We want to build an arm and leg exercise cycle with built-in electrical muscle stimulation, for rehab clinics treating people after a spinal injury or stroke. Patients stay in their own wheelchair, which the machine has to hold in place. The motors turn limbs that can't move, and the patient's own muscles must be able to drive the cranks too. Legs need 29 Nm continuous and 40 Nm peak, arms 20 and 28 Nm, both up to 55 rpm. A session trains legs or arms, never both at once. Stimulation is eight channels.

Plan on a 20 kg leg on each foot and a 4 kg forearm on each side. A spasm can put 1,000 N on one sole, and a patient can pull 300 N on one hand grip. Staff must be able to set the arm crank's height over at least 100 mm and its distance over at least 60 mm, without tools. The patient needs a stop button within reach of the hands. One person moves it between rooms, so keep it under 60 kg and no wider than 650 mm. It runs indoors from 230 V within a 400 W budget, gets wiped down daily, and must pass IEC 60601-1. The screen is a bought 10.1 inch tablet, 252 x 168 x 9 mm, with VESA 75 holes.

We'd sell about 150 a year as a mid-priced machine, so cost matters, but not ahead of safety. We have an ordinary fabrication and machine shop, and the usual suppliers for castings, mouldings, formed and printed plastics, sheet work, textiles, finishing and electronics.

**Design reasoning**

**What the patient does to the machine**

1. The heaviest load is 1,000 N on one sole. It acts far outboard, so bending of pins and shaft matters more than torque. On one grip the patient can pull 300 N, and the arm drive's peak gives 400 N.
2. At 55 rpm (5.76 rad/s) the legs take 29 x 5.76 = 167 W and the arms 115 W. With gear and motor losses the motors draw about 10.4 A and 7.8 A at 24 V, or 250 W and 187 W. Both together, plus 24 W for the console, would exceed 400 W. Training in turn keeps one 400 W, 24 V medical supply sufficient.

**Keeping the feet close together**

3. The leg crank stands 355 mm above the floor in a wedge only 125 mm thick. A 190 mm gearmotor on the crank's axis would need 145 mm more between the side plates than the present 45. That takes the width from 565 to about 710 mm, over the limit. So the motor lies across the wide rear end, and a belt runs forward to the crank.
4. A worm drive would be compact, but the patient could not turn it. A 10:1 planetary head and a 20 to 110 tooth belt give 55:1 and can be driven backward.
5. The 200 W, 3,100 rpm motor gives 0.616 Nm. Times 55 and an assumed efficiency of 0.86, that is 29.1 Nm. At 55 rpm it turns at 3,025 rpm.
6. At 40 Nm the belt pulls 40 / 0.0875 = 457 N. The 6 x 6 x 36 key bears 4,000 N / (30 x 2.5 mm) = 53 MPa.

**Carrying a spasm from sole to frame**

7. Each pedal swings freely on two 6202 bearings, 31 mm between centres. The sole's middle is 95 mm outboard of the inner one, so the outer one carries 1,000 x 95 / 31 = 3.1 kN, against a static rating of 3.75 kN.
8. The pedal pin is 42CrMo4. At the root of its 15 mm seat it sees 100.5 Nm, or 303 MPa.
9. The crank shaft is weakest where its 14 mm square begins, with the M8 bolt hole inside. 134 Nm across the corners gives about 440 MPa, so this too is 42CrMo4, which yields at 750 MPa when quenched and tempered.
10. Tapered squares with end bolts hold the C45 steel cranks without play. An M22 x 1 thread takes an ordinary cycle crank puller.
11. Left cranks and pins have left-hand threads, because pedalling would undo right-hand ones.

**A separate drive for the arms**

12. A belt from the leg drive up to the arms would have to change length with every height setting. The arms therefore get their own 150 W motor in the head.
13. Set across, its 138 mm body would not fit the 70 mm between the chassis walls. It lies lengthwise, with a 35:1 right-angle head and 30 and 48 tooth gears, 56:1 in all. 0.462 Nm x 56 gives 20 Nm if the train passes 78 per cent, and 55 rpm needs 3,080 rpm.
14. At 28 Nm the teeth carry 28 / 0.036 = 778 N. Over 15 mm of module 1.5, with a form factor of 0.36, that is about 96 MPa.
15. The arm cranks are milled 6061. They run 13 mm outside the head's covers, nominally.

**Setting height and distance by hand**

16. A 38 mm square stainless tube slides in a 45 mm outer one, leaning 23 degrees toward the patient. 120 mm of travel gives 110 mm of height. With a level pull of 300 N at the highest grip position, 425 mm above the outer tube's top, bending is about 128 Nm, or roughly 47 MPa at an index hole. The drive's 400 N makes it 63 MPa, and some 160 MPa at the hole's edge. 304 stainless yields at 210 MPa, so the thin wall suffices in bending; whether the pull pin's nose dents it with 1.3 kN has to be worked out.
17. A friction clamp alone could let the head drop. A pull pin finds one of seven holes, 20 mm apart, and one turn of its knob then takes up the play. A 100 N gas spring balances the head's weight along the column.
18. Fore and aft, the head slides 80 mm. An M8 knob clamps it with 2.3 kN on two faces: 2 x 0.15 x 2.3 kN = 690 N. The peak push at the arm crank is 28 / 0.07 = 400 N.

**Standing under a wheelchair**

19. Two side rails would lie on both sides, where the helpers' feet and the chair's castors move. One central beam, 40 x 25 x 3 mm, leads to a cross bar instead. The bar carries the front feet and two bought strap retractors that hold the chair.
20. A forward pedal load and the machine's weight put about 1,000 N on the front feet. At the beam's front bolt that is 243 Nm. Ignoring the welded bush in its hole, the stress is about 155 MPa, which 304 stainless carries with its yield of 210 MPa.
21. Two rear castors hang 10 mm clear of the floor. They roll only when the machine is tipped back.

**Electricity near a patient**

22. The stop button faces the patient from the head's end, between the hands. It cuts the motor supply, the gate drivers and the stimulator in hardware.
23. Braking energy goes into a resistor. At 100 W its 0.55 K/W cooler runs 55 K above the air, so a fan and duct blow the heat out through the floor.
24. Each of the eight channels must float and have its own blocking capacitor; the stimulator board's circuit is still to be designed. Patient, supply and tablet connectors are keyed so that none fits another.
25. Motor, encoder, sensor, stop and console cables run up inside the column. Their slack lies on a shelf above the belt.

**Making 150 a year**

- Covers, foot shells and troughs: vacuum-formed ABS. Injection tools for shells this large would be spread over too few pieces. Forming asks for 3 degrees of draft and generous radii.
- Frame: sawn tube and laser-cut S235, welded and powder coated. The holes for the bearing housings are milled in line after welding.
- Beam, cross bar, inner column and trough brackets: stainless, since hands, shoes and wipes reach them.
- Shafts, pins, hubs and housings: turned. Cranks: milled.
- Collars, caps, duct and column liner: sintered PA12, because their shapes would need complicated tools.
- Bought: motors, belt and pulleys, bearings, gas spring, retractors, ball mount, supply, connectors and tablet.

**Putting it together and getting back in**

1. Weld and coat the frame; bolt on beam, feet and castors.
2. Fit motor, cooler, crank pulley, belt, shaft and bearing housings; tension the belt by the motor's slots.
3. Fit supply, inlet, earth and drive board.
4. Slide in liner and inner column with its gas spring; fit stop screw, gib screws and pull pin.
5. Build the head's chassis on the bench, set it on the column, then add motor, caps and cover.
6. Close the wedge covers; add tablet and stimulator.
7. Fit cranks, pedals, troughs, retractors and leads.

For service the console and its ball arm come off first; the head's cover then lifts off past the arm cranks. A leg crank must be pulled before its side shell comes off.

**Check against the brief**

- Leg torque: to be tested, since the calculated 29.1 Nm rests on the assumed efficiency and has almost no margin; so are the 40 Nm peak and heating. Leg speed: met by calculation, 55 rpm at 3,025 of the motor's 3,100 rpm.
- Arm torque and speed: to be tested, since 20 Nm rests on the assumed efficiency; so is the 28 Nm peak. In one-sided training both torques are missed, since the controller may allow only 6 Nm as long as the base is short.
- Patient can drive the cranks: to be tested; neither drive locks, but their drag isn't known.
- 20 kg legs and 4 kg forearms: below the peak cases; endurance to be tested.
- 1,000 N on a sole: met at the sole's middle for pedal pins, pedal bearings and shaft as worked above. More than about 20 mm further out, the outer pedal bearing passes its static rating, so a wider spacing or a larger bearing is to be worked out. Crank, crank bearings, complete pedal and the machine's stability are to be tested.
- 300 N on a grip: strength is met in bending of the column's inner tube for a level pull and in the clamp along the slide, the rest of the arm's load path is to be tested, and **stability is missed**. An estimated level pull of 130 N at one grip tips the free-standing machine toward the patient, and the arm drive itself can give 20 / 0.07 = 286 N continuously and 400 N at its peak. Even cranking with two arms balances out. Once staff choose one-sided training on the tablet, as they must for one arm alone or two of unequal strength, the controller must therefore limit the arm torque to 6 Nm, or 6 / 0.07 = 86 N at the grip; it has no such limit yet. The patient's own pull can still tip the machine, and so can the drive if one arm goes into spasm in two-sided training. The short base must go: for 400 N at the highest grip, 1.13 m up, the beam has to bring the front feet (400 - 130) N x 1.13 m / 510 N of weight = 0.6 m nearer the patient, while the retractors stay in front of the chair. Its section and the feet's grip on the floor are to be worked out, and whether the patients' own chairs clear it, low powered ones above all, is to be checked first. Backward the machine tips even sooner, at a push of about 105 N, since its weight acts only 0.23 m ahead of the rear feet. These must go back by (400 - 105) N x 1.13 m / 510 N = 0.65 m, and the castors with them, or another hold against tipping must be found. The model that follows lacks this and the changes named above and below, and all of them hold up its release.
- Height 110 mm, distance 76 mm measured level, no tools: met.
- Stop button within reach: met for a free hand, but missed for a patient with both forearms strapped in, who can't press it, so a helper must stand by. Each grip needs a stop button of its own under the thumb, in series with the first; how its cable follows the moving trough has to be worked out.
- Wheelchair held: two retractors provided; holding force to be tested.
- Width: met, 565 mm over the calf straps.
- Mass: estimated at 52 kg without the longer base and the leg motor's brake; to be weighed with both. Moving it alone, tipped back onto the two castors, is to be tested.
- Eight channels: met in number at the two lead sockets, four channels each. One set of eight leads serves only four channels, so every machine comes with two, of which the model shows one; output to be tested.
- 400 W: met in continuous running by calculation, 250 W + 24 W or about 275 W before the supply's own losses. At the legs' peak the supply gives 14 A x 24 V + 24 W = 360 W, and the brake's coil comes on top, so with its own losses the draw may pass 400 W. A buffer on the motors' bus for such peaks has to be worked out, and the draw is to be tested.
- Tablet: met on size and holes. The model bought must charge while acting as USB host.
- Wiping down and IEC 60601-1: to be tested.
- Mid price: not costed; quotes for 150 a year are still to be asked for.

Two more dangers remain. An empty pedal can swing its calf support into the base, so staff must run the leg drive only with both feet strapped in; no sensor checks this. One on each pedal must cut the drive whenever a foot isn't strapped in; how its signal leaves the turning crank has to be worked out. There is no holding brake, so with the power off nothing holds the cranks. The leg motor needs a spring-applied one with a hand release, just strong enough for one strapped-in leg and closing only once the cranks have slowed, since even that would jerk the legs at speed; the rear cover must grow to make room for it. What keeps its coil powered while the cranks slow after a mains failure, and how staff reach the release through the cover, have to be worked out.

design.py (build123d, millimetres) builds the pieces and their assembly, and ends with product, the parts list, where each made piece names the folder of its shop programs. Part 1 of 5:

FILE: design.py
"""Arm and leg rehabilitation cycle with functional electrical stimulation.

The patient sits at +x; the left side is -y. The leg crank stands over x = 0.
"""

from functools import cache
from math import acos, asin, atan2, cos, degrees, hypot, pi, radians, sin, tan

from build123d import *


SIDES = LEFT, RIGHT = -1, 1
CLEAR = {3: 3.4, 4: 4.5, 5: 5.5, 6: 6.6, 8: 9, 10: 11}  # ISO 273 clearance holes
RIVET_HOLE, SHELL_SCREW_HOLE, TAPPING_PILOT = 4.1, 4, 2.8
WIDE_WASHER_T = {4: 1, 5: 1.2, 6: 1.6}  # ISO 7093
CUT = Mode.SUBTRACT
BASED = (Align.CENTER, Align.CENTER, Align.MIN)
HUNG = (Align.CENTER, Align.CENTER, Align.MAX)

# ---- Pose
LEG_ANGLE, ARM_ANGLE = 64, 0  # left cranks, below +x
PEDAL_TILT = {LEFT: 40, RIGHT: 26}
TROUGH_TILT = {LEFT: 19, RIGHT: 24}
CONSOLE_TURN, CONSOLE_LEAN = -12, 6

# ---- Base
BASE_Z, BASE_H, TUBE_WALL, TUBE_R = 62, 30, 2, 4
BASE_MID, BASE_TOP = BASE_Z + BASE_H / 2, BASE_Z + BASE_H
REAR_X, BAR_X, FOOT_Y, REAR_FOOT_X, REAR_FOOT_Y = -333, 198, 180, -324, 215
CROSS_W, CROSS_L = 50, 470
SPINE_W, SPINE_FROM, SPINE_TO = 45, REAR_X + CROSS_W / 2, -14
BEAM_W, BEAM_H, BEAM_WALL, BEAM_FROM, BEAM_BOLT_X = 40, 25, 3, -150, (-125, -45)
WELD_SINK = 1.5  # the beam's bushes lie this deep, so that their welds stay flush
BEAM_MID, BEAM_BUSH_L = BASE_Z + TUBE_WALL + BEAM_H / 2, BEAM_H - BEAM_WALL - WELD_SINK
BAR_W, BAR_H, BAR_R, BAR_L = 80, 36, 17.5, 400  # flat oval tube
BUSH_D, BUSH_L, BUSH_HOLE = 18, 38, 18.2
RETRACTOR_X, RETRACTOR_Y = -8, 142
RETRACTOR_Z = BEAM_MID - BAR_H / 2 + TUBE_WALL + BUSH_L
PAN_T, PAN_Z = 4, BASE_Z - 4
PAN_HALF = [(-403, 252, 48), (-236, 252, 48), (-224, 54, 64), (-2, 54, 22)]
PAN = [(-416, 0, 200), *PAN_HALF, *[(x, -y, r) for x, y, r in PAN_HALF[::-1]]]
PAN_TAB_Y, PAN_TAB_W, PAN_TAB_Z, PAN_TAB_TOP = (26, 174), 24, 86, 6
FRONT_TAB_Y, FRONT_TAB_Z = 190, 74
INLET_X, INLET_Y, INLET_Z, INLET_W, INLET_H, INLET_PITCH = -408, 100, 89, 48, 28, 60  # IEC 60320 C14 module
CASTOR_X, CASTOR_Y, CASTOR_PITCH, CASTOR_DROP, WHEEL_D = -375, 135, 40, 28, 40
EARTH_AT = (-378, 30)
SUPPLY, SUPPLY_Y, SUPPLY_HOLES, SUPPLY_PLATE_PITCH, SUPPLY_PLATE_T, SUPPLY_PILOT = (86, 130, 43), -112, (70, 104), 168, 3, 3.3

# ---- Side plates and leg drive
LEG_Z = 355
PLATE_T, PLATE_IN = 6, SPINE_W / 2
PLATE_OUT = PLATE_IN + PLATE_T
PLATE_FRONT = [(SPINE_TO - 2, 70, 5), (134, 414, 20), (32, 524, 10), (-18, 538, 10)]
PLATE_REAR = {LEFT: [(-272, 262, 10), (-272, 70, 5)], RIGHT: [(-364, 163, 10), (-364, BASE_TOP), (SPINE_FROM, BASE_TOP), (SPINE_FROM, 70)]}
PLATE_WINDOW = [(-205, 255, 15), (-95, 255, 15), (-125, 345, 15)]
PORT_D, PLATE_PORTS = 28, [(-240, 116), (-112, 402)]  # cable ways
CABLE_SHELF, CABLE_SHELF_OFF, CABLE_SHELF_T, RAMP_L, RAMP_ANGLE = (-90, 18), 94, 3, 55, 21
BELT_PITCH, BELT_W, BELT_BACK, BELT_LINE = 5, 20, 1.7, 0.57  # HTD 5M, 1125 long
PULLEY_TEETH, MOTOR_TEETH, PULLEY_W = 110, 20, 22
GROOVE_MOUTH, GROOVE_FLOOR, GROOVE_DEPTH, GROOVE_R, TIP_R = 3.7, 3, 2.2, 1.6, 0.45  # HTD 5M
PULLEY_R, MOTOR_PULLEY_R = (n * BELT_PITCH / (2 * pi) - BELT_LINE for n in (PULLEY_TEETH, MOTOR_TEETH))
PULLEY_WINDOWS, PULLEY_WINDOW_D, PULLEY_WINDOW_R, INDEX_R = 6, 36, 48, 75
MOTOR_X, MOTOR_Z, MOTOR_PILOT, MOTOR_PITCH, MOTOR_SLOT = -321.5, 128, 40, 49.5, 4  # 60 frame gearhead
BELT_ANGLE = degrees(atan2(LEG_Z - MOTOR_Z, -MOTOR_X))
BELT_RUN = BELT_ANGLE + degrees(asin((PULLEY_R - MOTOR_PULLEY_R) / hypot(MOTOR_X, LEG_Z - MOTOR_Z)))
BEARINGS = {"6004": (20, 42, 12, 27), "6003": (17, 35, 10, 22.8), "6202": (15, 35, 11, 21.4), "6001": (12, 28, 8, 17.1), "6901": (12, 24, 6, 15.8)}  # bore, outside, width, inner ring
PRESS, KEYWAY_PLAY, SPIGOT_PLAY, SPACER_PLAY, MAGNET_SEAT = 0.016, 0.03, 0.1, 0.2, (6.1, 3)  # bearing seats are N7
TAPER, TAPER_SPARE, SHAFT_SHORT, RUN_OUT_D = 2, 1.5, 2, 10  # the end bolt draws each crank up a tapered square, as on a cycle
# Crank axles: bearing, its inner face, wheel from and to, shoulder, key, crank seat from, crank thickness, square, end bolt
LEG = dict(bearing="6004", seat=33, wheel=(-20, 20), shoulder=26, key=(6, 36, 3.5), crank=69, thick=16, square=14, bolt=8)
ARM = dict(bearing="6003", seat=31, wheel=(-8, 27), shoulder=22, key=(5, 32, 3), crank=63, thick=14, square=12, bolt=6)
# The wheels' hubs: diameter, and where along the axle two set screws clamp each. At peak torque the keys bear 53 and 61 MPa
LEG.update(wheel_hub=(40, 15.5))
ARM.update(wheel_hub=(34, 2))
WHEEL_SCREW = (5, 6)
# Their flanged housings, from the wall's outer face: spigot and its length, flange and its thickness, boss and its length, lip, screws
LEG.update(wall=PLATE_OUT, spigot=(50, 5), flange=(78, 6), boss=(52, 21), lip=36, screws=(4, 32, 6))
ARM.update(wall=39, spigot=(41, 8), flange=(62, 4), boss=(62, 4), lip=30, screws=(3, 25, 4))
# Their cranks: pin holes (the first is in use), hub radius, eye radius, edge radius, and the boss by which the arm stands off
LEG.update(radii=(78, 110), hub=16, eye=14, edge=2, offset=11)  # the arm passes 12 over the cover bolts
ARM.update(radii=(70,), hub=15, eye=12, edge=1.5, offset=0)  # the arm passes 12 over the nose screws, so that it can't shear a finger
EXTRACTOR = (22, 1, 9.5)  # thread, pitch and depth for a cycle's crank puller, M22 x 1, under the leg crank's cap
# Their pins: thread, pitch and length (left-handed on the left, where pedalling would undo a right hand), radius of the relief, collar, flats, step, radius at the seat's root, reach
LEG.update(thread=(18, 1.5, 15), relief=1.25, collar=24, flats=21, step=20, root=0.6, reach=6)
ARM.update(thread=(14.29, 1.27, 13), relief=1, collar=20, flats=17, step=17, root=0.3, reach=38)  # 9/16 x 20, ISO 6695
# The hubs on them: bearings and their span, body, flange, its face, spigot, shoulder, screw circle's radius, end washer
# 1000 N in the middle of a sole put 3.1 kN on the outer 6202, whose static rating is 3.75 kN
PEDAL_HUB = dict(bearing="6202", span=42, body=42, flange=62, face=37, spigot=41, shoulder=30, screws=26.5, washer=2)
TROUGH_HUB = dict(bearing="6001", span=30, body=36, flange=56, face=30, spigot=34, shoulder=24, screws=23.5, washer=1.6)
LEG.update(pivot=PEDAL_HUB)
ARM.update(pivot=TROUGH_HUB)
HUB_FLANGE_T, HUB_SPIGOT_L, HUB_SINK, PIN_TAP_DEPTH = 6, 5, 9.2, 15
PIN_FLOAT, AXLE_FLOAT = 0.2, 0.4  # end play, so that no scatter of the widths loads the balls

# ---- Wedge covers: outlines at the foot of the forming tool, LEAD beyond the parting
WALL, SEAM, LEAD, DRAFT = 3, 0.3, 8, 3
FORM_PLAY = 0.25  # the free side of a formed wall comes out up to this much proud
COVER_SHEET, COVER_WALL, COLLAR_WALL, STANDOFF_L = 5, 4, 2.5, 30  # the wall is the mean; it thins to 2 low on the barrel
COVER_PROUD = 0.2  # of the wall as formed, where screws bear on it
WEDGE_Y, WEDGE_R = PLATE_OUT + STANDOFF_L + COVER_WALL, 27
WEDGE = [(-392, -60), (-47, -60), (158, 417, 45), (-2, 589, 35), (-392, 160)]
BARREL = [(-424, -60), (-215, -60), (-215, 114, 72), (-302, 183, 100), (-424, 183, 80)]
BARREL_Y, BARREL_R, BLEND_R = 260, 55, 58
SKIRT_TOP, DOME_Y, SKIRT_END = 108, 192, -56
PANEL_SEAM = [(SKIRT_END, SKIRT_TOP), (-26, SKIRT_TOP, 40), (145, 510)]
COLLAR_SEAM = [(-85, 553), (66, 465, 22), (125, 512)]
NECK, NECK_R, NECK_TOP, LAP = (64, 72), 14, 204, 8
COVER_BOLT_GRID, COVER_BOLT_TURN, CRANK_HOLE = (90, 74), 39, 24
SKIRT_SCREW_AT, PANEL_SCREW_AT = (-136, 92), [(-32, 78), (-4, 132), (96, 365)]
SHELL_SCREW_AT, BLOCK_T, BLOCK_Y, BLOCK_Z = [(152, 117), (98, 117)], 6, (88, 162), (92, 126)
VENT_AT, VENT_PITCH, VENT_D, VENT_DEPTH, VENT_ROWS = (-319, 108), 9, 3, 11, (5, 6, 7, 6, 5)
TIE_AT, TIE_SLOPE, TIE_W, TIE_T, TIE_PITCH, TIE_DEPTH = (73, 484), 47, 20, 6, 26, 15

# ---- Column, measured along itself from the foot of the perpendicular through the leg crank
COLUMN_LEAN, COLUMN_OFFSET = 23, 64
OUTER, OUTER_WALL, OUTER_FROM, OUTER_TO = 45, 1.5, 95, 353
INNER, INNER_FROM, HEAD_S, COLUMN_R = 38, 170, 540, 3
KNOB_S, STOP_S, LIFT, INDEX_PITCH, DOG_D, DOG_PLAY = 333, 256, (-60, 60), 20, 7, 0.5
BOSS_D, BOSS_L, KNOB_BOSS_D, KNOB_BOSS_L, LINER_LIP, LINER_PLAY = 20, 10, 24, 8, 2, 0.4
# A gas spring of 100 N bears the 102 N that head and console weigh along the column, so they stay where they are let go
GAS_X, GAS_FOOT_S, GAS_TOP_S, GAS_PIN, GAS_EYE, GAS_BODY, GAS_ROD = 8, 103, 348, 6, (10, 33), (15, 162), (6, 160)
GAS_SLEEVES, SLEEVE_HOLE = {LEFT: 15, RIGHT: PLATE_IN - GAS_EYE[1] / 2}, 10.2  # its bolt clamps the lower eye between two sleeves
# Screw-down pull pin: thread and pitch, room under its collar, collar, nose, pin and how far it enters, stroke, knob.
# The pin finds its hole; one turn of the knob then drives the nose onto the inner tube, and that onto the liner's front wall, with 1.3 kN at 3 N m
COLUMN_LOCK = dict(thread=16, pitch=1.5, room=2, collar=(18, 3), nose=13, pin=8, enters=4, stroke=6, knob=(38, 21))
LOCK_PLAY, SLACKENED = 0.2, 360
# Two padded gib screws on the right hold the inner tube to the liner's left wall; they are set once, to a sliding fit
GIB_AT, GIB_BOSS, GIB_SCREW, GIB_PAD, GIB_PLAY = [(-11, 237), (-11, 343)], (14, 8), (8, 10), (6, 2), 0.05

# ---- Arm head, in its own axes: x along the slide, z up from the saddle
HEAD_RISE, SLIDE = 18, 40
SADDLE_T, SADDLE_FROM, SADDLE_TO, SADDLE_W, CABLE_WAY = 8, -32, 70, 64, 19
KEY_FROM, KEY_TO, KEY_W, KEY_CAP, KEY_PLAY, KEY_LIFT = -28, 44, 24, 44, 0.08, 0.4
KEY_CAP_X = (-70, 120)  # it shuts the slot under the gears at every setting
# The key's stem reaches into a keyway in the saddle, whose flanks take the arms' push and pull
KEYWAY_DEPTH, KEY_LEAD = 3, 0.5
# The key floats under two shoulder screws, which stand free in it. The knob draws its cap down on the chassis with 2.3 kN at 4 N m, which holds 690 N along the slide
GUIDE_X, GUIDE_D, GUIDE_L, GUIDE_HEAD, GUIDE_THREAD, GUIDE_SINK = (-19, 23.5), 6, 12, (10, 4.5), (5, 6), (13, 1)  # the front screw stands clear of the column's seam
CLAMP_X, CLAMP_BOLT, CLAMP_KNOB, CLAMP_NECK = 38, (8, 35), (44, 18), (16, 22)
CHASSIS_T, CHASSIS_Y = 4, ARM["wall"]
CHASSIS_SIDE = [(-130, -1), (150, -1), (150, 72, 5), (132, 84, 10), (-6, 84, 6), (-6, 22, 5), (-130, 22, 4)]
ARM_X, ARM_Z = 89, 48
MODULE, GEAR_TEETH, PINION_TEETH, BACKLASH, GEAR_W, PINION_Y = 1.5, 48, 30, 0.1, 15, (11, 28)
GEAR_CENTRES = MODULE * (GEAR_TEETH + PINION_TEETH) / 2
MESH_ANGLE = 170
PINION_X, PINION_Z = ARM_X + GEAR_CENTRES * cos(radians(MESH_ANGLE)), ARM_Z + GEAR_CENTRES * sin(radians(MESH_ANGLE))
GUARD_R, GUARD_T, GUARD_Y, GUARD_ARC, GUARD_EARS, GUARD_EAR_R = 26, 2, 14, (110, 285), (155, 200), 30.5
GEARBOX, GEARBOX_PITCH, GEARBOX_SHAFT, ARM_INDEX_R, SENSOR_SCREW_R = 44, 31, 12, 28, 40
# Two dowels locate the gearbox in the left wall, and a bearing in the right wall carries the pinion's free end. All are bored after bending
DOWEL, GEAR_SPIGOT_PLAY, SHIM_T = (4, 10), 0.05, 1
OUTBOARD = dict(bearing="6901", seat=PINION_Y[1] + SHIM_T, wall=CHASSIS_Y, spigot=(30, 10), flange=(48, 3), boss=(48, 3), lip=21, screws=(3, 19, 3))
OUTBOARD.update(fit=0.01, end_play=0.5)  # H7: its outer ring floats, since the gearbox locates the shaft
STOP_Z, STOP_D, STOP_PLAY, STOP_APRON = 21.5, 16, 0.4, (60, 4)  # the stop button faces the patient from the head's end, between the hands
HEAD_W, HEAD_DRAFT, HEAD_SEAM, SHELF_Z = 100, 3, 34, 82
TRAY_FROM, TRAY_TO, TRAY_R, TRAY_SCREW_AT = -152, 169, 10, [(x, y) for x in (-123, 134) for y in (-26, 26)]
COVER_FROM, COVER_R, COVER_TOPS = -102, 44, [(-130, 99), (-60, 111), (10, 114), (80, 115), (150, 115), (220, 115)]
SHAFT_NOTCH, NOSE_SCREW_AT, TOP_SCREW_X = 20, (142, 60), -95
HEAD_VENT_D, HEAD_VENT_AT = 7, [(x, y) for x in (-102, -90, 124, 136) for y in (-11, 0, 11)]
PILLAR_X, PILLAR_D, PILLAR_TAP, PILLAR_SCREW_HOLE, CONSOLE_WAY, CONSOLE_WAY_D = -120, 16, 16, 11, (-128, 27), 9
PILLAR_SPIGOT, PILLAR_PLAY, PILLAR_EDGE = 12, 0.6, 0.5  # the spigot passes through the rear cap, so the console's ball seats on metal

# ---- Foot shell and calf support, about the pedal pin: x toward the heel, y outward from the hub's flange
BRACKET_T, BRACKET_R, SOLE_Z, SOLE_CANT, WEB_T = 6, 10, -78, 3, 2
SOLE_L, SOLE_W, SOLE_R, HEEL_R, TOE_TRIM = 228, 115, 12, 49, 30  # the toe is open, so that a shoe of any length lies flat
SOLE = [(-SOLE_L / 2 - TOE_TRIM, 0, 22), (SOLE_L / 2, 0, HEEL_R), (SOLE_L / 2, SOLE_W, HEEL_R), (-SOLE_L / 2 - TOE_TRIM, SOLE_W, 22)]
SHELL_RIM = [(-135, -52), (-108, -52, 11), (-104, -13, 10), (-12, 25, 60), (60, 28, 60), (145, 8)]
SHELL_SCOOP, SCOOP_FROM = [(-135, -52), (64, -52, 30), (122, 40)], 52
PEDAL_PLATE = [(-84, -95), (64, -95), (64, 27, 8), (-26, 27, 30), (-84, -9, 8)]
SOLE_PLATE, SOLE_SCREW_AT = [(-106, 16, 10), (100, 16, 28), (100, SOLE_W - 12, 38), (-106, SOLE_W - 12, 14)], [(-55, 57), (37, 57)]
FOOT_PANEL = [(-82, -42, 3), (64, -62, 3), (64, 25, 3), (-12, 24, 60), (-63, 3, 3)]
FOOT_PANEL_T, FOOT_PANEL_SCREW_AT, HUB_WINDOW, STEM_NOTCH = 2, [(-44, 1), (28, 14), (40, -52)], 34, 20
HARNESS_X, HARNESS_PITCH, HARNESS_W, HARNESS_SCREW_Z, HARNESS_RIVET_Z = -14, 108, 25, -30, 18
HARNESS_TOP, HARNESS_R, HARNESS_END, HARNESS_TAB_Y, LAYER = -10, 14, 10, 34, WEB_T + 0.2
STEM_AT, STEM_LEAN, STEM_W, STEM_T, STEM_BOLT_S, CUFF_S, STEM_SLOT = (50, -6), -6, 30, 6, 22, 222, (180, 245)
STEM_PITCH, STEM_TAIL_W = 58, 16  # the stem's tail runs down behind the plate, past the strap's screw, to its own lower screw, so that the two screws grip against the calf's push
STEM_SCREW_S = STEM_BOLT_S - STEM_PITCH
SLEEVE = (44, 168)
CUFF_T, CUFF_W, CUFF_H, CUFF_R, CUFF_DEPTH, CUFF_STRAP_Y, CUFF_PITCH, CUFF_PAD_T = 3, 134, 70, 48, 70, 60, 32, 8  # 112 between the pads
CUFF_BOLT, CUFF_NECK, CUFF_SQUARE, WAVE_GAP = 20, (6.4, 4), 6.7, 0.7  # carriage bolts DIN 603
PRESS_NUT = dict(shank=(5.4, 2.2), body=(8, 2))  # one for each half of the calf strap
CALF_STRAP_W, CALF_REACH, CALF_R, CALF_END, CALF_DROOP, CALF_X = 38, 80, 44, 12, {LEFT: 35, RIGHT: 0}, (CUFF_W + WEB_T) / 2

# ---- Forearm trough, about its pin: x toward the elbow, y outward from the hub's flange
TROUGH_FROM, TROUGH_TO, TROUGH_W, TROUGH_H, TROUGH_Y, TROUGH_END_R, TROUGH_R, TROUGH_DRAFT = -21, 157, 95, 41, 55, 40, 18, 3
TROUGH_WINDOW, WINDOW_R = (33, 126, -31, -7), 10
TONGUE_W, TONGUE_TO, CHEEK_R, CHEEK_SCREW_Z = 30, 135, 28, -15
OUTER_CHEEK = [(-16, -60), (30, -60), (30, -9, 3), (2, -3, 5), (-16, -18, 3)]
GRIP_X, GRIP_L, GRIP_D, CORE_D = -110, 116, 32, 22
ARM_STRAP_X, ARM_STRAP_W, ARM_STRAP_TOP, ARM_PAD_T = (30, 86), 50, 52, 5
POD_T, POD_AT, POD_TURN, POD_LEAN = 22, (205, -165, 832), 15, 22

# ---- Console, about the middle of the screen: x toward the patient
CONSOLE_AT = (62, -11, 1165)
TABLET, SCREEN, VESA = (9, 252, 168), (210, 132), 75  # VESA 75
HOLDER_T, HOLDER_W, HOLDER_DEPTH, CLIP_Y, CLIP_T, HOLDER_SCREW_Y = 2, 246, 27, 76, 1, 45
SHELF_T, BALL_X, BALL_D, BALL_STAND = 5, -62, 25.4, {"lower": 40, "upper": 26}
CONSOLE_FOOT = -TABLET[2] / 2
BOX_X, BOX_D, BOX_W, BOX_H, BOX_R, BOX_T = -80, 84, 262, 154, 22, 1.5
LID_T, LID_SPIGOT, TIE_ROD_GRID, THUMB_Y = 4, 4, (40, 236), 64
INSERT_D, TABLET_PLUG_Z, TABLET_PLUG, TABLET_BUTTON_Z = 7, -68, (8, 14, 14), 62
# Keyed connectors, of which none mates with another kind: thread, flange, mouth, the plug's diameter and length
PORTS = {"patient": (14, 18, 10, 14, 40), "tablet": (8, 11, 5, 10, 22), "supply": (12, 16, 8, 15, 22), "leads": (12, 15, 9, 16, 28)}
SOCKET_AT, SOCKET_PLAY, SOCKET_FLAT, NUT_RIM = [("patient", -114), ("patient", 114), ("tablet", -88), ("supply", 88)], 0.2, 0.7, 3  # a flat clocks each in its hole
STIM_BOARD, DRIVE_BOARD, BOARD_T, BOARD_EDGE, BOARD_STAND = (74, 156), (180, 130), 1.6, 4, 6
DRIVE_BOARD_AT, STIM_POST_AT = (-124, 175), (-2, 41)
DRIVE_TERMINALS = {"supply": (14, -58), "leg motor": (-83, -29), "arm motor": (-83, 29), "resistor": (-16, 58), "fan": (9, 58), "console": (28, 58),
                   "arm encoder": (50, 58), "arm index": (67, 58), "leg encoder": (50, 48), "leg index": (67, 48), "stop": (28, 48)}
STIM_TERMINALS = ((-32, -41), (-32, 41), (10, -72), (10, 72))  # one for each socket

# ---- Brake cooler
# A tunnel heat sink of 0.55 K/W keeps the resistor's 100 W at about 90 C. Its fan draws air in past the supply, and a duct leads it out through the pan
COOLER_AT, COOLER, COOLER_L, COOLER_R, COOLER_WALL, COOLER_PITCH, COOLER_STAND, FAN_T = (-271, 112), 50, 100, 6, 7, (28, 80), 0.8, 15
RESISTOR_AT, RESISTOR_PITCH, RESISTOR_FOOT, CUT_OUT_AT = (-4, -20), 30, 2, (-4, 16)
DUCT_L, DUCT_WALL, DUCT_EAR = 44, 2, 8
VENT_SLOTS, OUTLET_SLOTS = (44, 5, 12, 12), (40, 7, 10.5, 4)  # length, width, pitch, count


# ================================================================ Sketch helpers
def polar(r, angle):
    return r * cos(radians(angle)), r * sin(radians(angle))


def ring_of(count, r, start=0):
    return [polar(r, start + k * 360 / count) for k in range(count)]


def grid(width, height, at=(0, 0), turn=0):
    """The four corners of a hole pattern."""
    corners = [Vector(i * width / 2, j * height / 2).rotate(Axis.Z, turn) for i in (-1, 1) for j in (-1, 1)]
    return [(at[0] + c.X, at[1] + c.Y) for c in corners]


def moved_in(corners, by, closed=True):
    """Corners (x, y, radius) with every side moved to its left."""
    points, out = [Vector(*c[:2]) for c in corners], []
    for k, p in enumerate(points):
        before = (p - points[k - 1]).normalized() if closed or k else None
        after = (points[(k + 1) % len(points)] - p).normalized() if closed or k < len(points) - 1 else before
        before = after if before is None else before
        mitre = Vector(-before.Y - after.Y, before.X + after.X) / (1 + before.dot(after))
        radius = corners[k][2] - (by if before.cross(after).Z > 0 else -by) if corners[k][2:] else 0
        out.append(((p + mitre * by).X, (p + mitre * by).Y, *([radius] if radius > 0 else [])))
    return out


def outline(corners, plane=Plane.XY, inset=0):
    """A face from corners (x, y) or (x, y, radius), facing along the plane's normal."""
    if sum(a[0] * b[1] - a[1] * b[0] for a, b in zip(corners, [*corners[1:], corners[0]])) < 0:
        corners = corners[::-1]
    corners = moved_in(corners, inset)
    points, turns, edges = [Vector(*c[:2]) for c in corners], [], []
    for k, p in enumerate(points):
        back, on = (points[k - 1] - p).normalized(), (points[(k + 1) % len(points)] - p).normalized()
        if corners[k][2:]:
            r, half = corners[k][2], acos(back.dot(on)) / 2
            turns.append((p + back * r / tan(half), p + (back + on).normalized() * (r / sin(half) - r), p + on * r / tan(half)))
        else:
            turns.append((p,))
    for turn, following in zip(turns, [*turns[1:], turns[0]]):
        if len(turn) == 3:
            edges.append(Edge.make_three_point_arc(*turn))
        if (following[0] - turn[-1]).length > 1e-6:
            edges.append(Edge.make_line(turn[-1], following[0]))
    return Face(Wire(edges)).transform_shape(plane.reverse_transform)


def strip(path, thickness, plane=Plane.XY):
    """The section of bent sheet along its middle line; a third number is a bend's inside radius."""
    middle = [(*p[:2], p[2] + thickness / 2) if p[2:] else p for p in path]
    return outline(moved_in(middle, thickness / 2, False) + moved_in(middle, -thickness / 2, False)[::-1], plane)


def oblong(x0, x1, y0, y1, *radius):
    return [(x0, y0, *radius), (x1, y0, *radius), (x1, y1, *radius), (x0, y1, *radius)]


def square(size, *radius):
    return oblong(-size / 2, size / 2, -size / 2, size / 2, *radius)


def block(x0, x1, y0, y1, z0, z1):
    return Solid.make_box(x1 - x0, y1 - y0, z1 - z0, Plane((x0, y0, z0)))


def turned(profile):
    """A round body about z from points (diameter, z)."""
    return Solid.revolve(outline([(p[0] / 2, *p[1:]) for p in profile], Plane.XZ), 360, Axis.Z)


def tube(width, height, wall, radius, plane=Plane.XY):
    """The section of a rectangular tube."""
    corners = oblong(-width / 2, width / 2, -height / 2, height / 2, radius)
    return outline(corners, plane) - outline(corners, plane, wall)


def hexagon(flats, plane=Plane.XY):
    return outline(ring_of(6, flats / 2 / cos(pi / 6)), plane)


def lobed(diameter, lobes, plane=Plane.XY):
    """The outline of a star knob."""
    tips, dips = ring_of(lobes, diameter * 0.56), ring_of(lobes, diameter * 0.42, 180 / lobes)
    return outline([c for tip, dip in zip(tips, dips) for c in ((*tip, diameter * 0.12), (*dip, diameter * 0.12))], plane)


def gear_outline(teeth, plane=Plane.XY):
    """Involute teeth of 20 degrees, with a gap on +x."""
    pitch_r, pressure = MODULE * teeth / 2, radians(20)
    base_r, root_r, tip_r = pitch_r * cos(pressure), pitch_r - 1.25 * MODULE, pitch_r + MODULE

    def half_tooth(r):
        roll = acos(min(base_r / r, 1))
        return degrees((pi * MODULE / 2 - BACKLASH) / (2 * pitch_r) + tan(pressure) - pressure - tan(roll) + roll)

    edges, flank = [], (root_r, pitch_r, tip_r)
    for k in range(teeth):
        middle = (k + 0.5) * 360 / teeth
        rising, falling = ([polar(r, middle + way * half_tooth(r)) for r in flank] for way in (-1, 1))
        edges += [Edge.make_three_point_arc(*rising), Edge.make_three_point_arc(rising[2], polar(tip_r, middle), falling[2]), Edge.make_three_point_arc(*falling[::-1]),
                  Edge.make_line(falling[0], polar(root_r, middle + 360 / teeth - half_tooth(root_r)))]
    return Face(Wire(edges)).transform_shape(plane.reverse_transform)


def facing(at, way, x=None):
    """A place whose z points along way."""
    return Location(Plane(at, x_dir=x, z_dir=way))


def outward(side, x, y, z):
    """A place at y from the middle on that side, whose z points outward."""
    return facing((x, side * y, z), (0, side, 0), (1, 0, 0))


def downward(x, y, z):
    return facing((x, y, z), (0, 0, -1), (1, 0, 0))


def handed(part, side, drawn=RIGHT):
    return part if side == drawn else part.mirror(Plane.XZ)


# ================================================================ Where the assemblies stand
LEG_AXLE = Pos(0, 0, LEG_Z) * Rot(0, LEG_ANGLE, 0)
COLUMN = Pos(0, 0, LEG_Z) * Rot(0, COLUMN_LEAN, 0) * Pos(-COLUMN_OFFSET, 0, 0)
HEAD = COLUMN * Pos(0, 0, HEAD_S) * Rot(0, -COLUMN_LEAN - HEAD_RISE, 0)
ARM_AXLE = HEAD * Pos(ARM_X, 0, ARM_Z) * Rot(0, HEAD_RISE + ARM_ANGLE, 0)
CONSOLE = Pos(*CONSOLE_AT) * Rot(0, 0, CONSOLE_TURN) * Rot(0, -CONSOLE_LEAN, 0)
TIE = Pos(TIE_AT[0], 0, TIE_AT[1]) * Rot(0, TIE_SLOPE, 0)
ALONG_Y = outward(RIGHT, 0, 0, 0)


def crank_place(axle, sizes, side):
    return axle * outward(side, 0, sizes["crank"], 0) * Rot(0, 0, 0 if side == LEFT else 180)


def pin_place(axle, sizes, side):
    return crank_place(axle, sizes, side) * Pos(sizes["radii"][0], 0, sizes["offset"] + sizes["thick"])


def hub_face(axle, sizes, side):
    return Pos((pin_place(axle, sizes, side) * Pos(0, 0, sizes["reach"] + sizes["pivot"]["face"])).position)


PEDAL = {s: hub_face(LEG_AXLE, LEG, s) * Rot(0, PEDAL_TILT[s], 0) for s in SIDES}
TROUGH = {s: hub_face(ARM_AXLE, ARM, s) * Rot(0, TROUGH_TILT[s], 0) for s in SIDES}
STEM = Pos(STEM_AT[0], 0, STEM_AT[1]) * Rot(0, STEM_LEAN, 0)
CUFF = {s: PEDAL[s] * STEM * Pos(0, 0, CUFF_S) * Rot(0, 0, 0 if s == RIGHT else 180) for s in SIDES}
COVER_BOLT_AT = grid(*COVER_BOLT_GRID, (0, LEG_Z), COVER_BOLT_TURN)
INDEX_AT = (polar(INDEX_R, 240)[0], LEG_Z + polar(INDEX_R, 240)[1])
DRIVE_BOARD_HOLES, STIM_BOARD_HOLES = (grid(w - 2 * BOARD_EDGE, h - 2 * BOARD_EDGE) for w, h in (DRIVE_BOARD, STIM_BOARD))
DRIVE_BOARD_HOLES += [(BOARD_EDGE - DRIVE_BOARD[0] / 2, 0), *[(0, k * (DRIVE_BOARD[1] / 2 - BOARD_EDGE)) for k in (-1, 1)]]  # these bear the push on the terminals
STIM_BOARD_HOLES += [(STIM_POST_AT[0], k * STIM_POST_AT[1]) for k in (-1, 1)]
BOARD_POST_AT = [(DRIVE_BOARD_AT[0] + x, DRIVE_BOARD_AT[1] + z) for x, z in DRIVE_BOARD_HOLES]
COOLER_SCREW_AT, DUCT_AT = grid(*COOLER_PITCH, COOLER_AT), (COOLER_AT[0], COOLER_AT[1] + COOLER_L / 2 + SEAM)
DUCT_EAR_AT = [(-(COOLER + DUCT_EAR) / 2 + 1, DUCT_EAR), (0, DUCT_L + DUCT_EAR / 2 - 1)]
DUCT_SCREW_AT = [(DUCT_AT[0] + x, DUCT_AT[1] + y) for x, y in DUCT_EAR_AT]
GAS_FOOT_AT = tuple((COLUMN * Pos(GAS_X, 0, GAS_FOOT_S)).position)[::2]
CASTOR_SCREW_AT = [(CASTOR_X, s * CASTOR_Y + k * CASTOR_PITCH / 2) for s in SIDES for k in (-1, 1)]
LOWER_BALL = HEAD * Pos(PILLAR_X, 0, SHELF_Z)
UPPER_BALL = CONSOLE * downward(BALL_X, 0, CONSOLE_FOOT - SHELF_T)
BALL_CENTRES = [(place * Pos(0, 0, BALL_STAND[end])).position for place, end in ((LOWER_BALL, "lower"), (UPPER_BALL, "upper"))]
BALL_ARM = facing(BALL_CENTRES[0], BALL_CENTRES[1] - BALL_CENTRES[0], Vector(0, 1, 0).cross(BALL_CENTRES[1] - BALL_CENTRES[0]))
BOX = CONSOLE * Pos(BOX_X, 0, CONSOLE_FOOT)


def housing_screw_at(sizes):
    count, radius, _ = sizes["screws"]
    return ring_of(count, radius, 180 / count)


def hub_screw_at(hub):
    return ring_of(4, hub["screws"], 45)


def pan_tabs(*sides):
    """At each screw on the inside of the barrel's rear and front wall, with x pointing into the cover."""
    walls = [*[(BARREL[0][0], 1, y, PAN_TAB_Z) for y in PAN_TAB_Y], (BARREL[1][0], -1, FRONT_TAB_Y, FRONT_TAB_Z)]
    return [Pos(x + way * (COVER_WALL + (y + LEAD) * tan(radians(DRAFT))), side * y, z) * Rot(0, 0, 90 - way * (90 + side * DRAFT)) for side in sides for x, way, y, z in walls]


# ================================================================ Frame
@cache
def make_cross_tube():
    with BuildPart() as p:
        extrude(tube(CROSS_W, BASE_H, TUBE_WALL, TUBE_R, Plane.XZ), CROSS_L / 2, both=True)
        with Locations(*[(REAR_FOOT_X - REAR_X, s * REAR_FOOT_Y, -BASE_H / 2) for s in SIDES]):
            Hole(BUSH_HOLE / 2, 2 * TUBE_WALL)
        with Locations(*[(0, SUPPLY_Y + k * SUPPLY_PLATE_PITCH / 2, BASE_H / 2) for k in (-1, 1)]):
            Hole(SUPPLY_PILOT / 2, 2 * TUBE_WALL)
    return p.part


@cache
def make_spine():
    with BuildPart() as p:
        extrude(tube(SPINE_W, BASE_H, TUBE_WALL, TUBE_R, Plane.YZ.offset(SPINE_FROM)), SPINE_TO - SPINE_FROM)
        with Locations(*[(x, 0, -BASE_H / 2) for x in BEAM_BOLT_X]):
            Hole(CLEAR[10] / 2, 2 * TUBE_WALL)
    return p.part


@cache
def make_floor_pan():
    middle, root, inlet_w = PAN_Z + PAN_T / 2, 2.5 * PAN_T + 1, INLET_PITCH + 16
    with BuildPart() as p:
        extrude(outline(PAN, Plane.XY.offset(PAN_Z)), PAN_T)
        for place in pan_tabs(*SIDES):  # tabs for the skirts
            foot = middle - place.position.Z
            add(place * block(-20, root, -PAN_TAB_W / 2 - PAN_T, PAN_TAB_W / 2 + PAN_T, -PAN_Z, 0), mode=CUT)
            extrude(place * strip([(root + 5, foot), (PAN_T / 2, foot, PAN_T), (PAN_T / 2, PAN_TAB_TOP)], PAN_T, Plane.XZ), PAN_TAB_W / 2, both=True)
            with Locations(place * facing((0, 0, 0), (1, 0, 0))):
                Hole(2, 2 * PAN_T)
        add(block(-500, INLET_X + root, INLET_Y - inlet_w / 2 - PAN_T, INLET_Y + inlet_w / 2 + PAN_T, 0, 100), mode=CUT)
        tab = [(INLET_X + 30, middle), (INLET_X + PAN_T / 2, middle, PAN_T), (INLET_X + PAN_T / 2, INLET_Z + INLET_H / 2 + 6)]
        extrude(strip(tab, PAN_T, Plane.XZ.offset(-INLET_Y)), inlet_w / 2, both=True)
        with Locations(facing((INLET_X, INLET_Y, INLET_Z), (1, 0, 0), (0, 1, 0))):
            Box(INLET_W + 0.4, INLET_H + 0.4, 4 * PAN_T, mode=CUT)
            with GridLocations(INLET_PITCH, 1, 2, 1):
                Hole(1.5, 2 * PAN_T)
        for points, d in (([(REAR_FOOT_X, s * REAR_FOOT_Y) for s in SIDES], BUSH_D + 0.4), ([(x, 0) for x in BEAM_BOLT_X], CLEAR[10]), ([*CASTOR_SCREW_AT, EARTH_AT], 4),
                          (COOLER_SCREW_AT, CLEAR[4]), (DUCT_SCREW_AT, SHELL_SCREW_HOLE)):
            with Locations(*points):
                Hole(d / 2)
        with BuildSketch(Plane.XY.offset(PAN_Z)):  # air inlets beside the supply, outlets under the duct
            for (length, width, pitch, count), at in ((VENT_SLOTS, (-272, -146)), (OUTLET_SLOTS, (DUCT_AT[0], DUCT_AT[1] + (DUCT_L - DUCT_WALL) / 2))):
                with Locations(at):
                    with GridLocations(1, pitch, 1, count):
                        SlotOverall(length, width)
        extrude(amount=PAN_T, mode=CUT)
    return p.part


PLATE_THREADS = [*[(at, 6) for at in COVER_BOLT_AT], *[((x, LEG_Z + z), 6) for x, z in housing_screw_at(LEG)], *[(at, 4) for at in (SKIRT_SCREW_AT, *PANEL_SCREW_AT)]]


def side_plate(side):
    """Flat, with its y up"""
    with BuildPart() as p:
        with BuildSketch():
            add(outline(PLATE_FRONT + PLATE_REAR[side]))
            add(outline(PLATE_WINDOW), mode=CUT)
            holes = [(0, LEG_Z, LEG["spigot"][0] + SPIGOT_PLAY), *[(*at, PORT_D) for at in PLATE_PORTS], *[(*at, d) for at, d in PLATE_THREADS]]
            holes += [(*INDEX_AT, 8), (*GAS_FOOT_AT, SLEEVE_HOLE + 0.3), *[(*at, 3) for at in BOARD_POST_AT]] if side == LEFT else [(*GAS_FOOT_AT, GAS_PIN)]
            for x, z, d in holes:
                with Locations((x, z)):
                    Circle(d / 2, mode=CUT)
            if side == RIGHT:  # slots that tension the belt
                with Locations((MOTOR_X, MOTOR_Z)):
                    SlotCenterToCenter(MOTOR_SLOT, MOTOR_PILOT + 0.4, BELT_ANGLE, mode=CUT)
                    with GridLocations(MOTOR_PITCH, MOTOR_PITCH, 2, 2):
                        SlotCenterToCenter(MOTOR_SLOT, CLEAR[5], BELT_ANGLE, mode=CUT)
        extrude(amount=PLATE_T)
    return p.part


def make_left_plate():
    return side_plate(LEFT)


def make_right_plate():
    return side_plate(RIGHT)


def make_cable_shelf():
    """Its ramp ends at the column's front wall, so the slack of the cables slides onto it and can't reach belt or pulley"""
    (start, bend), z, (dx, dz) = CABLE_SHELF, CABLE_SHELF_T / 2, polar(RAMP_L, -RAMP_ANGLE)
    with BuildPart() as p:
        extrude(strip([(start, z), (bend, z, 2 * CABLE_SHELF_T), (bend + dx, z + dz)], CABLE_SHELF_T, Plane.XZ), PLATE_IN, both=True)
    return p.part


def make_tie_bar():
    with BuildPart() as p:
        Box(TIE_W, SPINE_W, TIE_T, align=HUNG)
        with GridLocations(1, TIE_PITCH, 1, 2):
            Hole(2)
    return p.part


BOSS_SEATS = [facing((-OUTER / 2, 0, KNOB_S), (-1, 0, 0)), outward(RIGHT, 0, OUTER / 2, STOP_S)]
GIB_SEATS = [outward(RIGHT, x, OUTER / 2, s) for x, s in GIB_AT]
COLUMN_WAYS = list(zip(BOSS_SEATS + GIB_SEATS, (COLUMN_LOCK["thread"] + 1, CLEAR[10], CLEAR[GIB_SCREW[0]], CLEAR[GIB_SCREW[0]])))


def make_outer_column():
    with BuildPart() as p:
        extrude(tube(OUTER, OUTER, OUTER_WALL, COLUMN_R, Plane.XY.offset(OUTER_FROM)), OUTER_TO - OUTER_FROM)
        for seat, d in COLUMN_WAYS:
            with Locations(seat):
                Hole(d / 2, 2 * OUTER_WALL)
        with Locations(outward(RIGHT, GAS_X, 0, GAS_FOOT_S)):
            Hole(SLEEVE_HOLE / 2)
    return p.part


def threaded_bush(d, length, thread=10):
    with BuildPart() as p:
        Cylinder(d / 2, length, align=BASED)
        chamfer(p.edges().filter_by(GeomType.CIRCLE), 0.5)
        Hole(thread / 2)
    return p.part


def make_column_boss():
    return threaded_bush(BOSS_D, BOSS_L)


def make_knob_boss():
    return threaded_bush(KNOB_BOSS_D, KNOB_BOSS_L, COLUMN_LOCK["thread"])


@cache
def make_gib_boss():
    return threaded_bush(*GIB_BOSS, GIB_SCREW[0])


@cache
def make_foot_bush():
    return threaded_bush(BUSH_D, BUSH_L)


@cache
def make_beam_bush():
    return threaded_bush(BUSH_D, BEAM_BUSH_L)


def make_hook_bar():
    with BuildPart() as p:
        extrude(tube(BAR_W, BAR_H, TUBE_WALL, BAR_R, Plane.XZ), BAR_L / 2, both=True)
        with Locations(*[(x, s * y, z) for s in SIDES for x, y, z in ((0, FOOT_Y, -BAR_H / 2), (RETRACTOR_X, RETRACTOR_Y, BAR_H / 2))]):
            Hole(BUSH_HOLE / 2, 2 * TUBE_WALL)
    return p.part


COPE_X = BAR_X - BAR_W / 2 + BAR_H / 2 - 0.2
BEAM_TO = BAR_X - BAR_W / 2 + 6


def make_base_beam():
    with BuildPart() as p:
        extrude(tube(BEAM_W, BEAM_H, BEAM_WALL, TUBE_R, Plane.YZ.offset(BEAM_FROM)), BEAM_TO - BEAM_FROM)
        with Locations(outward(RIGHT, COPE_X, 0, 0)):  # coped to the hook bar
            Hole(BAR_H / 2)
        with Locations(*[(x, 0, -BEAM_H / 2) for x in BEAM_BOLT_X]):
            Hole(BUSH_HOLE / 2, 2 * BEAM_WALL)
    return p.part


def make_supply_plate():
    with BuildPart() as p:
        extrude(outline(oblong(-SUPPLY[0] / 2, SUPPLY[0] / 2, -SUPPLY_PLATE_PITCH / 2 - 8, SUPPLY_PLATE_PITCH / 2 + 8, 10)), SUPPLY_PLATE_T)
        with GridLocations(*SUPPLY_HOLES, 2, 2):
            Hole(CLEAR[3] / 2)
        with GridLocations(1, SUPPLY_PLATE_PITCH, 1, 2):
            Hole(CLEAR[4] / 2)
    return p.part


def make_air_duct():
    """Turns the cooler's air down through the pan"""
    def elbow(inset):
        with BuildPart() as e:
            extrude(outline([(-1, -1), (DUCT_L - inset, -1), (DUCT_L - inset, top - inset, DUCT_L - 4 - inset), (-1, top - inset)], Plane.YZ), COOLER / 2 - inset, both=True)
            fillet([edge for edge in e.edges() if abs(edge.center().X) > 1 and min(edge.center().Y, edge.center().Z) > 0], COOLER_R - inset)
        return e.part

    top = COOLER_STAND + COOLER
    with BuildPart() as p:
        add(elbow(0))
        with Locations(*DUCT_EAR_AT):
            Cylinder(DUCT_EAR / 2, 1.5 * DUCT_EAR, align=BASED)
        add(elbow(DUCT_WALL), mode=CUT)
        add(block(-COOLER, COOLER, 0, 2 * DUCT_L, 0, top), mode=Mode.INTERSECT)
        with Locations(*DUCT_EAR_AT):
            Hole(TAPPING_PILOT / 2, 1.5 * DUCT_EAR)
    return p.part


# ================================================================ Crank axles, for legs and arms
def key_seat(sizes):
    return sum(sizes["wheel"]) / 2


def keyway_top(bore, width, depth):
    """From the axis to the floor of a hub's keyway, DIN 6885."""
    return bore / 2 + width - depth + 0.3


def wheel_screw_seats(sizes, start=0):
    """Where a wheel's set screws bear, from start along the axle: on the key, and on the shaft at right angles to it."""
    r, (key, _, depth), z = BEARINGS[sizes["bearing"]][0] / 2, sizes["key"], sizes["wheel_hub"][1] - start
    return [facing((r + key - depth, 0, z), (1, 0, 0)), facing((0, -r, z), (0, -1, 0))]


def shaft_profile(sizes):
    """Diameters along a crank shaft, from its left end."""
    d, end, left, right = BEARINGS[sizes["bearing"]][0], sizes["crank"] + sizes["thick"] - SHAFT_SHORT, -sizes["seat"], sizes["wheel"][0]
    big = sizes["shoulder"]
    return [(d - 1, -end), (d, 0.5 - end), (d, left), (big - 1, left), (big, left + 0.5), (big, right - 0.5), (big - 1, right), (d, right), (d, end - 0.5), (d - 1, end)]


def square_flats(sizes, along):
    """Across the tapered square, so far from the crank's inner face."""
    return sizes["square"] - 2 * along * tan(radians(TAPER))


def taper_path(sizes):
    """(From the axis, along it) of the run-out's centre beside one flat, and of a point past the shaft's end."""
    dx, dz = polar(RUN_OUT_D / 2, TAPER)
    return [(square_flats(sizes, along) / 2 + dx, sizes["crank"] + along + dz) for along in (-TAPER_SPARE, sizes["thick"] + RUN_OUT_D / 2)]


def crank_shaft(sizes):
    profile, d = shaft_profile(sizes), BEARINGS[sizes["bearing"]][0]
    width, length, depth = sizes["key"]
    end, (root, tip) = profile[-1][1], taper_path(sizes)
    with BuildPart() as p:
        add(turned([(0, -end), *profile, (0, end)]))
        for plane in (Plane.XZ, Plane.YZ):
            with BuildSketch(plane):  # tapered squares
                for i, j in grid(2, 2):
                    with Locations((i * (root[0] + tip[0]) / 2, j * (root[1] + tip[1]) / 2)):
                        SlotCenterToCenter(hypot(tip[0] - root[0], tip[1] - root[1]), RUN_OUT_D, 90 + i * j * TAPER)
            extrude(amount=d, both=True, mode=CUT)
        with Locations((0, 0, -end), (0, 0, end)):
            Hole(sizes["bolt"] / 2, 3 * sizes["bolt"])
        with BuildSketch(Plane.YZ.offset(d / 2 - depth)):
            with Locations((0, key_seat(sizes))):
                SlotOverall(length, width, 90)
        extrude(amount=2 * depth, mode=CUT)
    return p.part


def make_leg_shaft():
    return crank_shaft(LEG)


def make_arm_shaft():
    return crank_shaft(ARM)


def spacer(sizes):
    with BuildPart() as p:
        Cylinder(sizes["shoulder"] / 2, sizes["seat"] - sizes["wheel"][1] - AXLE_FLOAT, align=BASED)
        chamfer(p.edges().filter_by(GeomType.CIRCLE), 0.3)
        Hole((BEARINGS[sizes["bearing"]][0] + SPACER_PLAY) / 2)
    return p.part


def make_leg_spacer():
    return spacer(LEG)


def make_arm_spacer():
    return spacer(ARM)


def housing_profiles(sizes):
    """Outside and bore of a bearing housing, from the spigot's end outward."""
    (spigot, inward), (flange, thick), (boss, long), (_, seat, width, _) = sizes["spigot"], sizes["flange"], sizes["boss"], BEARINGS[sizes["bearing"]]
    shoulder, fitted = sizes["seat"] + width + sizes.get("end_play", 0) - sizes["wall"], seat + sizes.get("fit", -PRESS)
    outside = [(spigot - 1, -inward), (spigot, 0.5 - inward), (spigot, 0), (flange, 0), (flange, thick)] + [(boss, thick), (boss, long - 0.5), (boss - 1, long)] * (boss < flange)
    return outside, [(seat + 1, -inward), (fitted, 0.5 - inward), (fitted, shoulder), (sizes["lip"], shoulder), (sizes["lip"], long)]


def bearing_housing(sizes, countersunk):
    outside, bore = housing_profiles(sizes)
    d = sizes["screws"][2]
    with BuildPart() as p:
        add(turned(outside + bore[::-1]))
        with Locations(*[(*at, sizes["flange"][1]) for at in housing_screw_at(sizes)]):
            if countersunk:
                CounterSinkHole(CLEAR[d] / 2, 1.125 * d, counter_sink_angle=90)
            else:
                Hole(CLEAR[d] / 2)
    return p.part


@cache
def make_leg_housing():
    return bearing_housing(LEG, False)

@cache
def make_arm_housing():
    return bearing_housing(ARM, True)


def make_pinion_housing():
    return bearing_housing(OUTBOARD, True)


def crank_outline(sizes):
    hub, eye, reach = sizes["hub"], sizes["eye"], sizes["radii"][-1]
    slope = 90 - degrees(asin((hub - eye) / reach))
    (hx, hy), (ex, ey) = polar(hub, slope), polar(eye, slope)
    with BuildSketch() as s:
        with BuildLine():
            ThreePointArc((hx, hy), (-hub, 0), (hx, -hy))
            Line((hx, -hy), (reach + ex, -ey))
            ThreePointArc((reach + ex, -ey), (reach + eye, 0), (reach + ex, ey))
            Line((reach + ex, ey), (hx, hy))
        make_face()
    return s.face()


FLUTE_W, FLUTE_DEPTH, FLUTE_ENDS = 10, 3, 20


def crank(sizes):
    offset, top, (thread, pitch, tapped_to) = sizes["offset"], sizes["offset"] + sizes["thick"], EXTRACTOR
    with BuildPart() as p:
        extrude(Plane.XY.offset(offset) * crank_outline(sizes), sizes["thick"], dir=(0, 0, 1))
        fillet(p.edges().group_by(Axis.Z)[-1], sizes["edge"])
        if offset:
            Cylinder(sizes["hub"], offset, align=BASED)
            with Locations((0, 0, top)):  # the bolt lies at the foot of the puller's thread
                CounterBoreHole((thread - pitch) / 2, thread / 2, tapped_to, offset)
        extrude(outline(square(sizes["square"])), sizes["thick"], taper=TAPER, mode=CUT)
        with Locations(*[(r, 0) for r in sizes["radii"]]):
            Hole(sizes["thread"][0] / 2)
        with BuildSketch(Plane.XY.offset(top)):
            with Locations((sizes["radii"][0] / 2, 0)):
                SlotCenterToCenter(sizes["radii"][0] - 2 * FLUTE_ENDS, FLUTE_W)
        extrude(amount=-FLUTE_DEPTH, mode=CUT)
    return p.part


# Left and right cranks and pins differ in the hand of their threads only
def make_left_leg_crank():
    return crank(LEG)


def make_right_leg_crank():
    return crank(LEG)


def make_left_arm_crank():
    return crank(ARM)


def make_right_arm_crank():
    return crank(ARM)


def seat_length(hub):
    return hub["span"] + PIN_FLOAT


def pin_profile(sizes):
    """From the thread's tip; the relief is a full round, and the bearing seat has a radius at its root."""
    (thread, _, long), r, reach, d = sizes["thread"], sizes["relief"], sizes["reach"], BEARINGS[sizes["pivot"]["bearing"]][0]
    end = reach + seat_length(sizes["pivot"])
    return [(thread - 2, -long), (thread, 1 - long), (thread, -2 * r), (thread - 2 * r, -2 * r, r), (thread - 2 * r, 0, r), (sizes["collar"], 0), (sizes["collar"], reach - 1),
            (sizes["step"], reach - 1), (sizes["step"], reach), (d, reach, sizes["root"]), (d, end - 0.5), (d - 1, end)]


def flats_from(sizes):
    return max(sizes["reach"] - 9, 1)


def pivot_pin(sizes):
    profile, reach = pin_profile(sizes), sizes["reach"]
    with BuildPart() as p:
        add(turned([(0, profile[0][1]), *profile, (0, profile[-1][1])]))
        with Locations((0, 0, profile[-1][1])):
            Hole(4, PIN_TAP_DEPTH)
        with Locations(*[(0, k * (sizes["flats"] / 2 + 5), reach) for k in (-1, 1)]):  # spanner flats
            Box(sizes["collar"], 10, reach - flats_from(sizes), align=HUNG, mode=CUT)
    return p.part


def make_left_pedal_pin():
    return pivot_pin(LEG)


def make_right_pedal_pin():
    return pivot_pin(LEG)


def make_left_trough_pin():
    return pivot_pin(ARM)


def make_right_trough_pin():
    return pivot_pin(ARM)


def hub_profiles(hub):
    (_, seat, width, _), body, face, spigot = BEARINGS[hub["bearing"]], hub["body"], hub["face"], hub["spigot"]
    tight, back, end, inner = seat - PRESS, face - HUB_FLANGE_T, face + HUB_SPIGOT_L, hub["span"] - width
    outside = [(body - 1, 0), (body, 0.5), (body, back), (hub["flange"], back), (hub["flange"], face), (spigot, face), (spigot, end - 0.5), (spigot - 1, end)]
    bore = [(seat + 1, 0), (tight, 0.5), (tight, width), (hub["shoulder"], width), (hub["shoulder"], inner), (tight, inner), (tight, end - 0.5), (seat + 1, end)]
    return outside, bore


def pivot_hub(hub):
    outside, bore = hub_profiles(hub)
    with BuildPart() as p:
        add(turned(outside + bore[::-1]))
        with Locations(*hub_screw_at(hub)):
            Hole(2)
    return p.part


@cache
def make_pedal_hub():
    return pivot_hub(PEDAL_HUB)


@cache
def make_pivot_hub():
    return pivot_hub(TROUGH_HUB)


def spur_gear(teeth, width, bore, key, depth, hub=None):
    """The shaft enters at z = 0; a hub (diameter, length) lies before the teeth."""
    start = hub[1] if hub else 0
    with BuildPart() as p:
        extrude(gear_outline(teeth, Plane.XY.offset(start)), width, dir=(0, 0, 1))
        if hub:
            Cylinder(hub[0] / 2, start, align=BASED)
        with Locations(downward(0, 0, 0)):
            CounterSinkHole(bore / 2, bore / 2 + 0.3, counter_sink_angle=90)
        Box(keyway_top(bore, key, depth), key + KEYWAY_PLAY, 3 * (start + width), align=(Align.MIN, Align.CENTER, Align.CENTER), mode=CUT)
    return p.part


GEAR_L, PINION_W, PINION_KEY = ARM["wheel"][1] - ARM["wheel"][0], PINION_Y[1] - PINION_Y[0], (4, 2.5)
GEAR_HUB, GEAR_SCREW_SEATS = (ARM["wheel_hub"][0], GEAR_L - GEAR_W), wheel_screw_seats(ARM, ARM["wheel"][0])


def make_arm_gear():
    with BuildPart() as p:
        add(spur_gear(GEAR_TEETH, GEAR_W, BEARINGS[ARM["bearing"]][0], *ARM["key"][::2], GEAR_HUB))
        with Locations(*[seat * Pos(0, 0, -1) for seat in GEAR_SCREW_SEATS]):
            Cylinder(WHEEL_SCREW[0] / 2, GEAR_HUB[0] / 2, align=BASED, mode=CUT)
        with Locations((-ARM_INDEX_R, 0, GEAR_L)):  # seat of the index magnet
            Hole(MAGNET_SEAT[0] / 2, MAGNET_SEAT[1])
    return p.part


def make_arm_pinion():
    return spur_gear(PINION_TEETH, PINION_W, GEARBOX_SHAFT, *PINION_KEY)


# ================================================================ Wedge covers; the left ones are drawn
@cache
def wedge(inset):
    with BuildPart() as p:
        extrude(outline(WEDGE, Plane.XZ.offset(-LEAD), inset), LEAD + WEDGE_Y - inset, taper=DRAFT)
        fillet([e for e in p.edges().group_by(Axis.Y)[0] if e.center().Z > 0 and e.center().X > WEDGE[0][0] + 30], WEDGE_R - inset)
    return p.part


@cache
def skin(inset):
    """Half of the housing: the wedge, blended into the barrel that lies across its rear end."""
    with BuildPart() as barrel:
        extrude(outline(BARREL, Plane.XZ.offset(-LEAD), inset), LEAD + BARREL_Y - inset, taper=DRAFT)
        fillet([e for e in barrel.edges().group_by(Axis.Y)[0] if e.center().Z > 0], BARREL_R - inset)
    with BuildPart() as p:
        add([wedge(inset), barrel.part])
        split(bisect_by=Plane((0, 0, BASE_Z - 30), z_dir=(0, tan(radians(DRAFT)), 1)))
        inner = [e for e in p.edges() if -WEDGE_Y - 1 < e.center().Y < LEAD - 1 and e.center().Z > BASE_Z - 20 and e.center().X < BARREL[1][0]]
        fillet([e for e in inner if all(body.shell().distance_to(e @ 0.5) < 0.001 for body in (wedge(inset), barrel.part))], BLEND_R + inset)
    return p.part


@cache
def housing_wall():
    return skin(0) - skin(COVER_WALL)


def shell_screw_places(side):
    """Square to the blend, low on the barrel's front."""
    hits = [max(skin(0).find_intersection_points(Axis((0, -y, z), (1, 0, 0))), key=lambda hit: hit[0].X) for y, z in SHELL_SCREW_AT]
    return [facing((at.X, -side * at.Y, at.Z), (way.X, -side * way.Y, way.Z)) for at, way in hits]


COLLAR_ZONE = [*COLLAR_SEAM, (COLLAR_SEAM[-1][0], 620), (COLLAR_SEAM[0][0], 620)]
PANEL_ZONE = [*PANEL_SEAM, (190, PANEL_SEAM[-1][1]), (190, BASE_Z), (SKIRT_END, BASE_Z)]


@cache
def make_left_shell():
    with BuildPart() as p:
        add(housing_wall())
        add(block(-500, 200, -DOME_Y, -SEAM / 2, SKIRT_TOP, 620), mode=Mode.INTERSECT)
        for zone in (COLLAR_ZONE, PANEL_ZONE):
            extrude(outline(zone, Plane.XZ), 2 * WEDGE_Y, both=True, mode=CUT)
        for points, d in (([(0, LEG_Z)], CRANK_HOLE), (COVER_BOLT_AT, CLEAR[6])):
            with Locations(*[outward(LEFT, x, WEDGE_Y, z) for x, z in points]):
                Hole(d / 2, 2 * COVER_WALL)
        with Locations(*shell_screw_places(LEFT)):
            Hole(SHELL_SCREW_HOLE / 2, 2 * COVER_WALL)
    return p.part


def make_right_shell():
    return handed(make_left_shell(), RIGHT, LEFT)


VENT_HOLES = [(VENT_AT[0] + (k - (n - 1) / 2) * VENT_PITCH, VENT_AT[1] + (row - len(VENT_ROWS) // 2) * (VENT_PITCH - 1)) for row, n in enumerate(VENT_ROWS) for k in range(n)]
INLET_NOTCH = (INLET_Y - INLET_W / 2 - 1, INLET_Y + INLET_W / 2 + 1, INLET_Z - INLET_H / 2 - 1)


def skirt_screw_places(*sides):
    return [tab * facing((-COVER_WALL, 0, 0), (-1, 0, 0)) for tab in pan_tabs(*sides)]


@cache
def make_left_skirt():
    with BuildPart() as p:
        add(housing_wall())
        add(block(-500, SKIRT_END - SEAM, -2 * BARREL_Y, -SEAM / 2, BASE_Z, 620), mode=Mode.INTERSECT)
        add(block(-500, 0, -DOME_Y - SEAM, LEAD, SKIRT_TOP - SEAM, 620), mode=CUT)
        with Locations(*[outward(LEFT, x, BARREL_Y, z) for x, z in VENT_HOLES]):
            Hole(VENT_D / 2, VENT_DEPTH)
        with Locations(outward(LEFT, SKIRT_SCREW_AT[0], WEDGE_Y, SKIRT_SCREW_AT[1]), *skirt_screw_places(LEFT)):
            Hole(CLEAR[4] / 2, 2 * COVER_WALL)
    return p.part


def make_right_skirt():
    with BuildPart() as p:
        add(handed(make_left_skirt(), RIGHT, LEFT))
        add(block(-500, REAR_X, *INLET_NOTCH, SKIRT_TOP), mode=CUT)  # for the mains plug
    return p.part


BEAM_NOTCH = oblong(-BEAM_W / 2 - 1.5, BEAM_W / 2 + 1.5, 0, BEAM_MID + BEAM_H / 2 + 1.5)
